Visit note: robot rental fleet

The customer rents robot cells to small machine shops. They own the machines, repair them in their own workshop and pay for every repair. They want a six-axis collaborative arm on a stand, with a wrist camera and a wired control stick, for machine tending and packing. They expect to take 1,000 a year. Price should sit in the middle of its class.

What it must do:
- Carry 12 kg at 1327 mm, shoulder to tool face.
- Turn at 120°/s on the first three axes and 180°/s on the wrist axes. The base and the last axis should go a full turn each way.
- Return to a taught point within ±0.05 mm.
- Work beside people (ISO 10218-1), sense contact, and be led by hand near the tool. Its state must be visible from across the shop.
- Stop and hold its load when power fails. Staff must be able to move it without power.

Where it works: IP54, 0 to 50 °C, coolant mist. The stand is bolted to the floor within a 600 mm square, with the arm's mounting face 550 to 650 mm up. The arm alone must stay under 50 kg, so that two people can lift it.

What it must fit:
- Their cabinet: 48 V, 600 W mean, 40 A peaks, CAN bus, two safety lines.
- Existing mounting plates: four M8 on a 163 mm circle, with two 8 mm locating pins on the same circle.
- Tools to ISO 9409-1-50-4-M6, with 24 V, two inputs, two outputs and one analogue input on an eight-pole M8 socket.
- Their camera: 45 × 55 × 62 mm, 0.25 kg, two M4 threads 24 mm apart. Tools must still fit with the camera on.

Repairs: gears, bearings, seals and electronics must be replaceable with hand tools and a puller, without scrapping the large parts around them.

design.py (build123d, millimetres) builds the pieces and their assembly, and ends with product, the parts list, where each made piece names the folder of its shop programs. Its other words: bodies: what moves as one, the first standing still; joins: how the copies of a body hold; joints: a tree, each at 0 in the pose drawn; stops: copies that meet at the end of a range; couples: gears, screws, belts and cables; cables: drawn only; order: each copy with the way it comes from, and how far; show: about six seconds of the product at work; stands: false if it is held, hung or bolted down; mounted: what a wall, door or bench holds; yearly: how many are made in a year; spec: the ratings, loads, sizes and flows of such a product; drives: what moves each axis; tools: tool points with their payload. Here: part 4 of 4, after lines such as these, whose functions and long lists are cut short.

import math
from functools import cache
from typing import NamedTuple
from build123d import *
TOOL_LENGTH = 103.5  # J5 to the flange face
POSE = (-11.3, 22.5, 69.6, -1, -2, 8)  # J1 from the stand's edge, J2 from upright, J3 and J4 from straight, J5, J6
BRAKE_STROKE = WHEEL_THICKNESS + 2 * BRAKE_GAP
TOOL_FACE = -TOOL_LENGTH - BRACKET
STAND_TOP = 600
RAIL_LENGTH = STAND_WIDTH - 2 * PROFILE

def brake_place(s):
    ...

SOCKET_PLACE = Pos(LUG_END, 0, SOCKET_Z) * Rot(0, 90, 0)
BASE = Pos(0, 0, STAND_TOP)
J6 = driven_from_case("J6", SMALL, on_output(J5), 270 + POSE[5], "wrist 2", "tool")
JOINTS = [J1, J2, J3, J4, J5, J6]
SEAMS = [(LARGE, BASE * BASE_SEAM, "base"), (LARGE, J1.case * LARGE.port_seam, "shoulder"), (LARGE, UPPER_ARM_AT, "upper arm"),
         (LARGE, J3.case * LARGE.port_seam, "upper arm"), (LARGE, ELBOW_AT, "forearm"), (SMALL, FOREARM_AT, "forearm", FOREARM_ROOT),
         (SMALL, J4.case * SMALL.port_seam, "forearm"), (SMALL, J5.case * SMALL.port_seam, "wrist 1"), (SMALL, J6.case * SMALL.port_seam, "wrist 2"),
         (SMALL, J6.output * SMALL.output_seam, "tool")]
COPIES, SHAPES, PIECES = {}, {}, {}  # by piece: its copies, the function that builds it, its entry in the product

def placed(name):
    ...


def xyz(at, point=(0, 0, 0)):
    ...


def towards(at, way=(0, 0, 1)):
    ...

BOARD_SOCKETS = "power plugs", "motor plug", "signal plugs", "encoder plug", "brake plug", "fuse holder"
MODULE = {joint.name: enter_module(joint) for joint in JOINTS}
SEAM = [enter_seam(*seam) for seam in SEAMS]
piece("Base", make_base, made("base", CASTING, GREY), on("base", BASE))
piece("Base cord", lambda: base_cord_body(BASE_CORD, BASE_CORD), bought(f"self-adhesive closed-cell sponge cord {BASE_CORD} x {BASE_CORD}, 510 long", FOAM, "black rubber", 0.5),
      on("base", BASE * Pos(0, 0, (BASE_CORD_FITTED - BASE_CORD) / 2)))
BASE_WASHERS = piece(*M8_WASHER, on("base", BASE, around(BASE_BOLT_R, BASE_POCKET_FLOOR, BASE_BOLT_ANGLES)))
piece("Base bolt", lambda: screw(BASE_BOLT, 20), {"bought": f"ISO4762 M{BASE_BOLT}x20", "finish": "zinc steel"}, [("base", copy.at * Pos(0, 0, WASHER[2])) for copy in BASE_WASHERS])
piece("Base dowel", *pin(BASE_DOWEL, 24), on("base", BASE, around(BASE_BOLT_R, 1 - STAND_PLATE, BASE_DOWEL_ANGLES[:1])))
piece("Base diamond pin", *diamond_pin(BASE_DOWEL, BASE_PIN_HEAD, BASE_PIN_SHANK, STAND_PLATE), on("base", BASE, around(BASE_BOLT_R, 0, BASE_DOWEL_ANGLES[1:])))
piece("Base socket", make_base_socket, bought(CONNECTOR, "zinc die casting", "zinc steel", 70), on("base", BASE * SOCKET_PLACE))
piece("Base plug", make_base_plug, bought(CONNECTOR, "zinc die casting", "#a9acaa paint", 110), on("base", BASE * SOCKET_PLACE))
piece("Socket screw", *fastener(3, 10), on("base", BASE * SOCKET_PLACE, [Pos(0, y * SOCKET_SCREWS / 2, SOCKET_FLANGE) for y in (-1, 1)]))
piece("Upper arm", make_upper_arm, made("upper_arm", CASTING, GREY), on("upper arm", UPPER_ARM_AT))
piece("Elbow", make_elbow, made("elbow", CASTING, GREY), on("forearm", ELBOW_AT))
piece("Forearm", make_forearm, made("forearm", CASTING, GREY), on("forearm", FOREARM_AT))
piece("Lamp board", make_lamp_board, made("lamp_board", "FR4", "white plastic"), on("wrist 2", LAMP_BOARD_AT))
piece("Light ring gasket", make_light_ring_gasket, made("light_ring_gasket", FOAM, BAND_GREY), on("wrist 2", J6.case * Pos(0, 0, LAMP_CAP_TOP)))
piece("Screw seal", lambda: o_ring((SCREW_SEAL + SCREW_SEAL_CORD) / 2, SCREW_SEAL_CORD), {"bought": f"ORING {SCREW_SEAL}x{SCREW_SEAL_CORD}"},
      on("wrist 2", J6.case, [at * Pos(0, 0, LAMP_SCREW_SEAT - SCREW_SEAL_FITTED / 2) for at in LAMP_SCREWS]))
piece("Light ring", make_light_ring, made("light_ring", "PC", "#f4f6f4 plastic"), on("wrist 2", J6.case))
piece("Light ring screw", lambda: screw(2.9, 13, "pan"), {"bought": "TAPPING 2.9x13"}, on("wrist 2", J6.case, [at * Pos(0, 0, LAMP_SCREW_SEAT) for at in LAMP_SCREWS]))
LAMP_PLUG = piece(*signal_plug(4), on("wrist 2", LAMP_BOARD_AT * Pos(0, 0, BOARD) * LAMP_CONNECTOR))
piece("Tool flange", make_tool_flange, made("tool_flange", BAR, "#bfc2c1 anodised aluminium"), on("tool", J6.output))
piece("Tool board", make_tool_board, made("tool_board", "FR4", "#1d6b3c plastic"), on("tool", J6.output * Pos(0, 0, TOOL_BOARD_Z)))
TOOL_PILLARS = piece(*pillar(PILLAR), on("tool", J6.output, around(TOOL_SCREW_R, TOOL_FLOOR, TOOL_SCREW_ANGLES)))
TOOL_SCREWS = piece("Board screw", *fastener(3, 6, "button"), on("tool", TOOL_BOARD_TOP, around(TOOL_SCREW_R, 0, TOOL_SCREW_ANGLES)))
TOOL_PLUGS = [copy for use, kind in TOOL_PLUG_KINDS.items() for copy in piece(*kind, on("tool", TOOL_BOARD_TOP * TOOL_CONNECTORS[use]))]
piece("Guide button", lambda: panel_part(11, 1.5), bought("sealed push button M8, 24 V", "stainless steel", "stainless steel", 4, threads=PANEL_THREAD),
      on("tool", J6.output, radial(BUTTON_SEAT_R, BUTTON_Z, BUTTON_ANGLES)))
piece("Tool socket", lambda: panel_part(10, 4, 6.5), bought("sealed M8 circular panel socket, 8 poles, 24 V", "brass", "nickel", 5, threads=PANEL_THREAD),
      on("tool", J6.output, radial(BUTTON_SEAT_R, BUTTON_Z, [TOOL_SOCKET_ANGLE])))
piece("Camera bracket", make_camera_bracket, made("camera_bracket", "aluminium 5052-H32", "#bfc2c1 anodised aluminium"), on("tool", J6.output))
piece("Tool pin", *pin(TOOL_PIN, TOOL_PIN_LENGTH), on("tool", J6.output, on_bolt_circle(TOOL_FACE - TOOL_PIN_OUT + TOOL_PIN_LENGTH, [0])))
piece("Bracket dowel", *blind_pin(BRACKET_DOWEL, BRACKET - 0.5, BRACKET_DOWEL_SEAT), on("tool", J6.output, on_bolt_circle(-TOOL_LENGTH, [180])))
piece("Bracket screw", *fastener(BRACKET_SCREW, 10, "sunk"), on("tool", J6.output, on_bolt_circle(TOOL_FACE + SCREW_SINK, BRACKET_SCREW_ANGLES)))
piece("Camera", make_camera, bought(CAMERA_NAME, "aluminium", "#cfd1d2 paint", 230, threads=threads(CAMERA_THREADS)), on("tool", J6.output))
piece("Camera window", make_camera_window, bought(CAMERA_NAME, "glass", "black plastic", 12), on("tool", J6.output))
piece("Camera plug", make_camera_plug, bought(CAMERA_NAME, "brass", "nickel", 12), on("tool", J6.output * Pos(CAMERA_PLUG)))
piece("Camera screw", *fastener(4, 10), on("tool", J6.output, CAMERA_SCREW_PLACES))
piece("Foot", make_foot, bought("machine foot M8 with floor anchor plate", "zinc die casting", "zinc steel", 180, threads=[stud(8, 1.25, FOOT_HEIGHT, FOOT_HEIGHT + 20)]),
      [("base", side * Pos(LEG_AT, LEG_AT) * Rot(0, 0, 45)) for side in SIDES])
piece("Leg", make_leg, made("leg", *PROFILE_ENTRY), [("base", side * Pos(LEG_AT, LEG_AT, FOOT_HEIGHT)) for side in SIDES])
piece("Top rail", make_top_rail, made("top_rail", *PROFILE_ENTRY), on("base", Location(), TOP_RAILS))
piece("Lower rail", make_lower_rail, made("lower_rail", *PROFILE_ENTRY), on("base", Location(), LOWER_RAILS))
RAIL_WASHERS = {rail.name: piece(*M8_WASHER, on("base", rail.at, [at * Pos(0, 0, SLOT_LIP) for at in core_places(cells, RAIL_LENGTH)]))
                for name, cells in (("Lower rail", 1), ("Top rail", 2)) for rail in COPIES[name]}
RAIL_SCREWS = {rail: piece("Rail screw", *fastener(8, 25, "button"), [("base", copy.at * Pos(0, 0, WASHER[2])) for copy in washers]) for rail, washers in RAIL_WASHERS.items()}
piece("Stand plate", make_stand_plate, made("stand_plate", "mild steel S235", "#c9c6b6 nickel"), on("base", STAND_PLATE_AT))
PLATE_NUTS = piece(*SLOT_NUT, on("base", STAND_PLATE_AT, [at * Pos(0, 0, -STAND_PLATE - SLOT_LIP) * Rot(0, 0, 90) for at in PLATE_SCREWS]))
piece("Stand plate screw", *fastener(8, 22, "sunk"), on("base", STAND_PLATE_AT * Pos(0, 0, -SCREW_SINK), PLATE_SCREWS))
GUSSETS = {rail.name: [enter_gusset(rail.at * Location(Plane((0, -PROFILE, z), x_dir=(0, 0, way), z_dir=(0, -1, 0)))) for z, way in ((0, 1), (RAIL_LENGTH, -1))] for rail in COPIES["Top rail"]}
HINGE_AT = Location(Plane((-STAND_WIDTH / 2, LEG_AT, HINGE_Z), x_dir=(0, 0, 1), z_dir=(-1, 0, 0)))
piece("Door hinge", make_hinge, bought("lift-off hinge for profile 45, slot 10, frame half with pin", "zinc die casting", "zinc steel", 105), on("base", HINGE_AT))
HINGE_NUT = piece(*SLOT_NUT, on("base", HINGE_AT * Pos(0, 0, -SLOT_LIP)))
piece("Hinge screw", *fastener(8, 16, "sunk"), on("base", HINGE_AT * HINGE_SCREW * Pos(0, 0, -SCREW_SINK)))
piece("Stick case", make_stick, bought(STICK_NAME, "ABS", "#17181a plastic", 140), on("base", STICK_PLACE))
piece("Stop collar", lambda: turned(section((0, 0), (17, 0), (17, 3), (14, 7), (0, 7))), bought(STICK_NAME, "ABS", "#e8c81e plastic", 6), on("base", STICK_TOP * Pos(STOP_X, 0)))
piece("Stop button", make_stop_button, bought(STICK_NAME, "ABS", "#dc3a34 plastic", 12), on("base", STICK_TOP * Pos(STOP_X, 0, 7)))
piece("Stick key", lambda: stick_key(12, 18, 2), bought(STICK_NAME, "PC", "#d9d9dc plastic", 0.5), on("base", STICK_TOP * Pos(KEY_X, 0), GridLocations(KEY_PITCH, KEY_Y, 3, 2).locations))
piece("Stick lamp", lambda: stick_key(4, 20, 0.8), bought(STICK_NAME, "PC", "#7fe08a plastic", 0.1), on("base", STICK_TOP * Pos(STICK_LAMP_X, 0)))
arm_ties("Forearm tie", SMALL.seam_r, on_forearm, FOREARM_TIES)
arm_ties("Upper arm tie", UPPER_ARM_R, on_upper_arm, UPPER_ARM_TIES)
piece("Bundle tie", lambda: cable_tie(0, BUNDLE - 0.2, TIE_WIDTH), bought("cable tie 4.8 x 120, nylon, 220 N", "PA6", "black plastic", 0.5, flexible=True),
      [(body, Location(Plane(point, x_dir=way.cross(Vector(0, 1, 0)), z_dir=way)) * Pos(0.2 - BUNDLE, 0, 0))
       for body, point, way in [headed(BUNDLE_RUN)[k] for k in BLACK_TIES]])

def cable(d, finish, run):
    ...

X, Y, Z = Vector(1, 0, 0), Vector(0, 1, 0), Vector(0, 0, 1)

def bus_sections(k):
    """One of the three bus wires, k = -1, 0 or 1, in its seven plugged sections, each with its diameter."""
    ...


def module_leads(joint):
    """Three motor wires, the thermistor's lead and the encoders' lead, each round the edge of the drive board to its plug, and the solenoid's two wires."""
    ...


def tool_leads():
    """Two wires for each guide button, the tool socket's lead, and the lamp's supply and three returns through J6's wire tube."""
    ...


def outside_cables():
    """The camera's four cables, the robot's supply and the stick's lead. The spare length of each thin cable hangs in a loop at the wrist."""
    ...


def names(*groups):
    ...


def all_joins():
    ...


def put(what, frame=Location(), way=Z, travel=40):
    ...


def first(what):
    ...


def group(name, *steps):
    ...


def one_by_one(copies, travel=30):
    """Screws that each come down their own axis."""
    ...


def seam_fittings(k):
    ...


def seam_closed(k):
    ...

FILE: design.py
def module_steps(joint, seam):
    """A joint built and tested on its own, with the ring, dowel and seal of the seam at its port.
    The clutch's torque and the motor ring's gap are set on the bench. The plate's bearing is pressed on by its inner ring, through the lip."""
    p, s, n = MODULE[joint.name], joint.size, joint.name
    length = s.cap_top + s.face

    def front(what, travel=length):
        return put(what, joint.case, -Z, travel)

    def rear(what, travel=length):
        return put(what, joint.case, Z, travel)

    def fitted(*roles):
        return [rear(p[role]) for role in roles if role in p]

    bearings = [[outer, inner] for outer, inner in zip(p["outer rings"], p["inner rings"])]
    return [
        group(f"{n} wheel", first(p["wheel"]), front(p["linings"][:1], 10), rear(p["linings"][1:], 10)),
        group(f"{n} clutch", first(p["hub"]), front(f"@{n} wheel", 30), *[front(p[role], 30) for role in ("friction ring", "clutch spring", "clutch nut")]),
        group(f"{n} shaft", first(p["shaft"]), rear(p["rotor"]), front(bearings[0]), rear(p["tube outer ring"] + p["tube inner ring"], 20), rear(p["tube seal"], 20),
              *one_by_one(p["key"], 10), rear(f"@{n} clutch", 50)),
        group(f"{n} cushion", first(p["brake bush"]), rear(p["cushion"], 10)),
        group(f"{n} plate", first(p["plate"]), front(f"@{n} cushion", 20), front(bearings[1], 20), front(p["bore ring"], 20), *fitted("heat post", "post screw", "heat pad")),
        group(f"{n} motor", first(p["sleeve"]), front(p["shaft seal"], 20), *one_by_one(p["lead bush"], 15), rear(p["plate dowel"], 20), rear(p["stator"] + p["windings"]), rear(p["spring"]),
              rear(f"@{n} shaft"), rear(f"@{n} plate", 30), rear(p["plate screws"], 30), rear(p["shaft ring"], 20), rear(p["motor encoder"], 20), rear(p["solenoid"] + p["plunger"] + p["brake pin"], 30),
              *fitted("lower pillars", "read head", "upper pillars"), *one_by_one(p["set screw"], 10)),
        group(f"{n} output", first(p["flange"]), rear(p["output dowel"], 20), rear(p["tube"], 30)),
        group(f"{n} board", first(p["board"]), *fitted(*BOARD_SOCKETS), front(p["thermistor plug"], 20)),
        group(n, first(p["housing"]), front(p["gear dowel"]), front(f"@{n} motor"), front(p["roller ring"] + p["flexspline"] + p["spline"] + p["generator"]), front(p["gear screws"]),
              front(p["generator screws"]), front(p["output seal"], 20), front(f"@{n} output"), front(p["output screws"], 30),
              *fitted("shims", "output encoder", "tube nut"), rear(f"@{n} board"), *fitted("board screws", "fuse"), *seam_fittings(seam)),
    ]


def stand_steps():
    """Each rail slides down the legs' slots on its loose screws, which are then tightened through the legs."""
    steps = []
    for rail in COPIES["Lower rail"] + COPIES["Top rail"]:
        fittings = [put([nut], rail.at, Z, RAIL_LENGTH) for nut, top in zip(PLATE_NUTS, COPIES["Top rail"]) if top is rail]
        for gusset, nuts, screws in GUSSETS.get(rail.name, []):
            at = gusset[0].at
            fittings += [put(nuts[:1], at, -X, 50), put(gusset, at), *one_by_one(screws), put(nuts[1:], at, -X)]
        steps.append(group(rail.name.lower(), first([rail]), *fittings, *one_by_one(RAIL_WASHERS[rail.name] + RAIL_SCREWS[rail.name])))
    steps += [first("Foot"), put("Leg"), *[put("@" + name.lower(), travel=STAND_TOP) for name in names("Lower rail", "Top rail")]]
    steps += [put(HINGE_NUT, travel=STAND_TOP), put("Door hinge", HINGE_AT), put("Hinge screw", HINGE_AT)]
    return steps + [put("Stand plate"), put("Stand plate screw"), put("Base dowel"), put("Base diamond pin")]


def all_steps():
    socket, tool = BASE * SOCKET_PLACE, J6.output
    steps = [step for joint, seam in zip(JOINTS, (1, 2, 3, 6, 7, 8)) for step in module_steps(joint, seam)]
    steps += [group("base", first("Base"), put("Base cord", BASE, -Z, 20)),
              group("elbow", first("Elbow"), *seam_fittings(4), *seam_fittings(5)),
              group("tool board", first("Tool board"), put(TOOL_PLUGS, tool)),
              group("tool flange", first("Tool flange"), put(TOOL_PILLARS, tool), put("@tool board", tool), put(TOOL_SCREWS, tool), *one_by_one(COPIES["Guide button"] + COPIES["Tool socket"]), *seam_fittings(9)),
              group("lamp board", first("Lamp board"), put(LAMP_PLUG, J6.case)),
              group("camera", first(COPIES["Camera"] + COPIES["Camera window"] + COPIES["Camera plug"]), put("Camera bracket", tool, -X), put("Camera screw", tool, -X))]
    # The shoulder's two seams are closed on the bench, where a straight driver reaches all their screws.
    steps += [group("shoulder", first("@J2"), put("Upper arm", SEAMS[2][1], Z, 30), *seam_closed(2), put("@J1", SEAMS[1][1], -Z, 30), *seam_closed(1))]
    steps += [*stand_steps(), put("@base"), put(BASE_WASHERS), put("Base bolt"), put("Base socket", socket), put("Socket screw", socket), *seam_fittings(0)]
    links = {0: ("@shoulder", 1), 3: ("@J3", -1), 4: ("@elbow", -1), 5: ("Forearm", 1), 6: ("@J4", -1), 7: ("@J5", -1), 8: ("@J6", -1), 9: ("@tool flange", -1)}
    for k, (what, way) in links.items():
        steps += [put(what, SEAMS[k][1], Z * way, 30), *seam_closed(k)]
    steps += [put("Base plug", socket)]
    for joint in JOINTS:
        p = MODULE[joint.name]
        steps += [{**first(p["grommet"]), "in_place": "opened"}, *[put(p[role], joint.case, Z, 60) for role in ("gasket", "cap", "cap screws")]]
    steps += [put(what, J6.case) for what in ("@lamp board", "Light ring gasket", "Light ring", "Screw seal", "Light ring screw")]
    steps += [put(what, tool, -Z, 80) for what in ("Tool pin", "Bracket dowel", "@camera", "Bracket screw")]
    steps += [{**first(tie), "in_place": "tied"} for tie in ("Forearm tie", "Upper arm tie", "Bundle tie")]
    return steps + [put([copy for name in ("Stick case", "Stop collar", "Stop button", "Stick key", "Stick lamp") for copy in COPIES[name]])]


# ================================================================ motion
BODIES = ["base", "shoulder", "upper arm", "forearm", "wrist 1", "wrist 2", "tool", *[f"{joint.name} {part}" for joint in JOINTS for part in ("rotor", "brake wheel", "brake pin")]]
# Each range is the controller's, counted from the pose as drawn: J2 and J4 go from -85 to 265, that is 175 each way from upright.
# The cell's own limits keep the arm off its stand and off itself. With the camera fitted they end J6 at +30, where its plug is still clear of J5's barrel.
# Each read head counts the turns without power, so that J1, J5 and J6 know which turn they are on.
RANGES = [[round(middle - half, 1), round(middle + half, 1)] for middle, half in zip((-POSE[0], POSE[1], POSE[2], -POSE[3], -POSE[4], -POSE[5]), (360, 175, 175, 175, 360, 360))]


def module_joints(k, joint):
    axis = {"at": xyz(joint.case), "axis": towards(joint.case)}
    solenoid, plunger = names(MODULE[joint.name]["solenoid"], MODULE[joint.name]["plunger"])
    return [{"name": joint.name, "type": "hinge", "on": BODIES[k], "moves": BODIES[k + 1], **axis, "range": RANGES[k]},
            {"name": joint.rotor_body, "type": "hinge", "on": joint.case_body, "moves": joint.rotor_body, **axis},
            {"name": f"{joint.name} clutch", "type": "hinge", "on": joint.rotor_body, "moves": joint.wheel_body, **axis, "holds_by": names(MODULE[joint.name]["friction ring"], MODULE[joint.name]["linings"][:1])},
            {"name": f"{joint.name} brake", "type": "slide", "on": joint.case_body, "moves": f"{joint.name} brake pin", "at": xyz(joint.case * brake_place(joint.size)),
             "axis": towards(joint.case, -Z), "range": [0, BRAKE_STROKE], "holds_by": [solenoid, plunger]}]


def gearing(k, joint):
    """With the flexspline held and the circular spline as output, the rotor makes one turn more than the nominal ratio."""
    p, way = MODULE[joint.name], 1 if joint.case_body == BODIES[k] else -1
    return {"follows": joint.rotor_body, "drive": joint.name, "ratio": way * (joint.size.ratio + 1), "between": names(p["generator"], p["spline" if way > 0 else "flexspline"]), "unit": True}


PAYLOAD = 12
ARM_GRAMS, STAND_GRAMS = 41400, 37700


if __name__ == "__main__":
    assembly = Compound(children=[
        *placed("Large housing"),  # Large housing
        *placed("Large gasket"),  # Large gasket
        *placed("Cap screw"),  # Cap screw
        *placed("Large motor sleeve"),  # Large motor sleeve
        *placed("Large shaft seal"),  # Large shaft seal
        *placed("Large lead bush"),  # Large lead bush
        *placed("Large motor bearing outer ring"),  # Large motor bearing outer ring
        *placed("Large motor bearing inner ring"),  # Large motor bearing inner ring
        *placed("Large stator"),  # Large stator
        *placed("Large end winding"),  # Large end winding
        *placed("Large rotor"),  # Large rotor
        *placed("Large motor shaft"),  # Large motor shaft
        *placed("Clutch key"),  # Clutch key
        *placed("Large clutch hub"),  # Large clutch hub

        *placed("Large brake wheel"),  # Large brake wheel
        *placed("Large clutch lining"),  # Large clutch lining
        *placed("Large friction ring"),  # Large friction ring
        *placed("Large clutch spring"),  # Large clutch spring
        *placed("Large clutch nut"),  # Large clutch nut
        *placed("Large wave spring"),  # Large wave spring
        *placed("Large bore circlip"),  # Large bore circlip
        *placed("Large shaft circlip"),  # Large shaft circlip
        *placed("Large bearing plate"),  # Large bearing plate
        *placed("Bearing plate screw"),  # Bearing plate screw
        *placed("Bearing plate dowel"),  # Bearing plate dowel
        *placed("Large reducer dowel"),  # Large reducer dowel
        *placed("Large crossed roller ring"),  # Large crossed roller ring
        *placed("Large flexspline"),  # Large flexspline
        *placed("Large circular spline"),  # Large circular spline
        *placed("Large wave generator"),  # Large wave generator
        *placed("Large reducer screw"),  # Large reducer screw
        *placed("Large wave generator screw"),  # Large wave generator screw
        *placed("Large output seal"),  # Large output seal
        *placed("Large output dowel"),  # Large output dowel
        *placed("Large output flange"),  # Large output flange
        *placed("Large wire tube"),  # Large wire tube
        *placed("Large output screw"),  # Large output screw
        *placed("Large tube seal"),  # Large tube seal
        *placed("Large tube bearing outer ring"),  # Large tube bearing outer ring
        *placed("Large tube bearing inner ring"),  # Large tube bearing inner ring
        *placed("Large motor encoder ring"),  # Large motor encoder ring
        *placed("Encoder set screw"),  # Encoder set screw
        *placed("Large encoder shims"),  # Large encoder shims
        *placed("Large output encoder ring"),  # Large output encoder ring
        *placed("Large tube nut"),  # Large tube nut
        *placed("Large heat post"),  # Large heat post
        *placed("Heat post screw"),  # Heat post screw
        *placed("Large heat pad"),  # Large heat pad
        *placed("Brake solenoid"),  # Brake solenoid
        *placed("Brake pin"),  # Brake pin
        *placed("Brake plunger"),  # Brake plunger
        *placed("Large brake cushion"),  # Large brake cushion
        *placed("Large brake bush"),  # Large brake bush
        *placed("Pillar 8"),  # Pillar 8
        *placed("Large encoder read head"),  # Large encoder read head
        *placed("Pillar 10"),  # Pillar 10
        *placed("Large drive board"),  # Large drive board
        *placed("Large power connector"),  # Large power connector
        *placed("Large motor connector"),  # Large motor connector
        *placed("Large bus grommet"),  # Large bus grommet
        *placed("Eight-pole connector"),  # Eight-pole connector
        *placed("Two-pole connector"),  # Two-pole connector
        *placed("Three-pole connector"),  # Three-pole connector
        *placed("Five-pole connector"),  # Five-pole connector
        *placed("Fuse holder"),  # Fuse holder
        *placed("Bus fuse"),  # Bus fuse
        *placed("Wrist fuse"),  # Wrist fuse
        *placed("Board screw"),  # Board screw
        *placed("Large cap"),  # Large cap
        *placed("Small housing"),  # Small housing
        *placed("Small gasket"),  # Small gasket
        *placed("Small motor sleeve"),  # Small motor sleeve
        *placed("Small shaft seal"),  # Small shaft seal
        *placed("Small lead bush"),  # Small lead bush
        *placed("Small motor bearing outer ring"),  # Small motor bearing outer ring
        *placed("Small motor bearing inner ring"),  # Small motor bearing inner ring
        *placed("Small stator"),  # Small stator
        *placed("Small end winding"),  # Small end winding
        *placed("Small rotor"),  # Small rotor
        *placed("Small motor shaft"),  # Small motor shaft
        *placed("Small clutch hub"),  # Small clutch hub
        *placed("Small brake wheel"),  # Small brake wheel
        *placed("Small brake cushion"),  # Small brake cushion
        *placed("Small brake bush"),  # Small brake bush
        *placed("Small clutch lining"),  # Small clutch lining
        *placed("Small friction ring"),  # Small friction ring
        *placed("Small clutch spring"),  # Small clutch spring
        *placed("Small clutch nut"),  # Small clutch nut
        *placed("Small wave spring"),  # Small wave spring
        *placed("Small bore circlip"),  # Small bore circlip
        *placed("Small shaft circlip"),  # Small shaft circlip
        *placed("Small bearing plate"),  # Small bearing plate
        *placed("Small reducer dowel"),  # Small reducer dowel
        *placed("Small crossed roller ring"),  # Small crossed roller ring
        *placed("Small flexspline"),  # Small flexspline
        *placed("Small circular spline"),  # Small circular spline
        *placed("Small wave generator"),  # Small wave generator
        *placed("Small reducer screw"),  # Small reducer screw
        *placed("Small wave generator screw"),  # Small wave generator screw
        *placed("Small output seal"),  # Small output seal
        *placed("Small output dowel"),  # Small output dowel
        *placed("Small output flange"),  # Small output flange
        *placed("Small wire tube"),  # Small wire tube
        *placed("Small output screw"),  # Small output screw
        *placed("Small tube seal"),  # Small tube seal
        *placed("Small tube bearing outer ring"),  # Small tube bearing outer ring
        *placed("Small tube bearing inner ring"),  # Small tube bearing inner ring
        *placed("Small motor encoder ring"),  # Small motor encoder ring
        *placed("Small encoder shims"),  # Small encoder shims
        *placed("Small output encoder ring"),  # Small output encoder ring
        *placed("Small tube nut"),  # Small tube nut
        *placed("Small heat post"),  # Small heat post
        *placed("Small heat pad"),  # Small heat pad
        *placed("Small encoder read head"),  # Small encoder read head
        *placed("Small drive board"),  # Small drive board
        *placed("Small power connector"),  # Small power connector
        *placed("Small motor connector"),  # Small motor connector
        *placed("Small bus grommet"),  # Small bus grommet
        *placed("Small cap"),  # Small cap
        *placed("Lamp cap"),  # Lamp cap
        *placed("Large seam seal"),  # Large seam seal
        *placed("Large seam ring"),  # Large seam ring
        *placed("Large seam band"),  # Large seam band
        *placed("Large seam dowel"),  # Large seam dowel
        *placed("Large seam screw"),  # Large seam screw
        *placed("Small seam seal"),  # Small seam seal
        *placed("Small seam ring"),  # Small seam ring
        *placed("Small seam band"),  # Small seam band
        *placed("Small seam dowel"),  # Small seam dowel
        *placed("Small seam screw"),  # Small seam screw
        *placed("Base"),  # Base
        *placed("Base cord"),  # Base cord
        *placed("Washer"),  # Washer
        *placed("Base bolt"),  # Base bolt
        *placed("Base dowel"),  # Base dowel
        *placed("Base diamond pin"),  # Base diamond pin
        *placed("Base socket"),  # Base socket
        *placed("Base plug"),  # Base plug
        *placed("Socket screw"),  # Socket screw
        *placed("Upper arm"),  # Upper arm
        *placed("Elbow"),  # Elbow
        *placed("Forearm"),  # Forearm
        *placed("Lamp board"),  # Lamp board
        *placed("Light ring gasket"),  # Light ring gasket
        *placed("Screw seal"),  # Screw seal
        *placed("Light ring"),  # Light ring
        *placed("Light ring screw"),  # Light ring screw
        *placed("Four-pole connector"),  # Four-pole connector
        *placed("Tool flange"),  # Tool flange
        *placed("Tool board"),  # Tool board
        *placed("Six-pole connector"),  # Six-pole connector
        *placed("Guide button"),  # Guide button
        *placed("Tool socket"),  # Tool socket
        *placed("Camera bracket"),  # Camera bracket
        *placed("Tool pin"),  # Tool pin
        *placed("Bracket dowel"),  # Bracket dowel
        *placed("Bracket screw"),  # Bracket screw
        *placed("Camera"),  # Camera
        *placed("Camera window"),  # Camera window
        *placed("Camera plug"),  # Camera plug
        *placed("Camera screw"),  # Camera screw
        *placed("Foot"),  # Foot
        *placed("Leg"),  # Leg
        *placed("Top rail"),  # Top rail
        *placed("Lower rail"),  # Lower rail
        *placed("Rail screw"),  # Rail screw
        *placed("Stand plate"),  # Stand plate
        *placed("Slot nut"),  # Slot nut
        *placed("Stand plate screw"),  # Stand plate screw
        *placed("Corner bracket"),  # Corner bracket
        *placed("Corner screw"),  # Corner screw
        *placed("Door hinge"),  # Door hinge
        *placed("Hinge screw"),  # Hinge screw
        *placed("Stick case"),  # Stick case
        *placed("Stop collar"),  # Stop collar
        *placed("Stop button"),  # Stop button
        *placed("Stick key"),  # Stick key
        *placed("Stick lamp"),  # Stick lamp
        *placed("Forearm tie"),  # Forearm tie
        *placed("Upper arm tie"),  # Upper arm tie
        *placed("Bundle tie"),  # Bundle tie
    ])

product = {
    "name": "Six-axis collaborative robot arm",
    "yearly": 1000,
    "pieces": PIECES,
    "bodies": {body: [copy.name for copies in COPIES.values() for copy in copies if copy.body == body] for body in BODIES},
    "joins": all_joins(),
    "joints": [entry for k, joint in enumerate(JOINTS) for entry in module_joints(k, joint)],
    "stops": [{"joint": f"{name} brake", "at": end, "between": names(p["plunger"], p["solenoid"])} for name, p in MODULE.items() for end in (0, BRAKE_STROKE)],
    "couples": [gearing(k, joint) for k, joint in enumerate(JOINTS)],
    # Stretched out level with 12 kg the arm asks 310 to 330 N m of J2, which is 130 under the peak. The reducer's 281 N m is a limit for a cycle's mean, and the controller keeps to it:
    # 12 kg may be held for good out to 1.1 m, 8 kg at full reach, and 12 kg there for part of a cycle. The winding's thermistor guards the motor.
    "drives": [{"joint": joint.name, "by": names(MODULE[joint.name]["stator"], MODULE[joint.name]["rotor"]), "rated": joint.size.rated, "peak": joint.size.peak,
                "speed": joint.size.speed, "brake": True} for joint in JOINTS],
    "tools": [{"on": "Tool flange-1", "at": xyz(J6.output, (0, 0, TOOL_FACE)), "payload_kg": PAYLOAD}],
    # 48 V, 12.5 A mean and 40 A peak, fused at 30 A in the cabinet: base plug, then the red and black bus wires from board to board. No mains comes into the arm.
    # To J3 they are 4 mm2 in XT60 plugs. Each large board has a blade fuse at its centre plug: 30 A in J1 and J2, and in J3 15 A for the wrists' 1.5 mm2 and XT30 plugs (13.5 A rated).
    # The green cable has five cores in plugs of its own: the CAN pair, which ends in 120 ohms on the tool board, ground, and the two 24 V run lines of the cabinet's safety relay.
    # 12 V, 0.05 A: a step-down converter on each drive board, for the gate drivers of bridge and brake; it runs only while run line A is high. 3.3 V, 0.15 A: a second one, for controller, CAN and read head.
    # 24 V, 0.75 A: the tool board's converter, behind a 2 A fuse, for the lamp board and, through a resettable fuse, the tool socket; the guide buttons switch its 3.3 V inputs.
    # Each motor: the three-phase bridge of its joint's board, by the blue wires; 20 A rms and 28 A peak in 2.5 mm2 in J1 to J3, 5 A and 11 A peak in 0.75 mm2 in the wrists.
    # Each winding's thermistor: the white two-core lead. A second one lies at the bridge.
    # Each brake: 48 V by the yellow wires, 1.3 A to lift and 0.17 A to hold, through two switches in series: the controller's, behind its gate driver, and one that run line B holds.
    # Each section of the bus is a finished, tested lead: its plugs pass the wire tube one after another, and the split grommet then grips it. Each has 100 mm to spare in its link,
    # Camera: 24 V, Ethernet, light and trigger from the cabinet, by the white cables. Tied on outside, they let J1, J5 and J6 use only part of their turn.
    # Stop button: two channels in the stick's black cable to the cabinet, which has the drives brake, then drops both run lines and cuts the 48 V. Gates and brake coils go dead
    # whatever the controllers do or the motors feed back, and the clutches take what speed is left. The cabinet's 54 V brake chopper lies on the arm's side of its contactor,
    # and each board has a clamping diode. The cabinet stands apart and is left out.
    "cables": [*[cable(d, finish, run) for k, finish in ((1, "red plastic"), (0, "green plastic"), (-1, "black plastic")) for d, run in bus_sections(k)],
               *[lead for joint in JOINTS for lead in module_leads(joint)], *tool_leads(), *outside_cables()],
    "order": all_steps(),
    "show": [{"move": {"J1": 25, "J2": -25, "J3": -20, "J4": -45}, "seconds": 1.2},
             {"move": {"J2": 30, "J3": 25, "J4": 55, "J6": 30}, "seconds": 1},
             {"move": {"J1": -70, "J2": 5, "J3": -25, "J4": -20, "J5": 25, "J6": -90}, "seconds": 1.6},
             {"move": {"J2": -25, "J3": -10, "J4": -125, "J5": -30, "J6": -20}, "seconds": 1.2},
             {"move": {"J1": 0, "J2": 0, "J3": 0, "J4": 0, "J5": 0, "J6": 0}, "seconds": 1.4}],
    "stands": False,
    "mounted": names("Foot"),
    "spec": {"grams": ARM_GRAMS + STAND_GRAMS, "volts": 48, "watts": 600, "ip": 54, "mates": [["Tool flange-1", "PCD 50"], ["Base-1", "PCD 163"]],
             "loads": [{"on": "Tool flange-1", "newtons": round(1.5 * PAYLOAD * 9.81), "way": [0, 0, -1], "at": xyz(J6.output, (0, 0, -TOOL_LENGTH))}]},
}
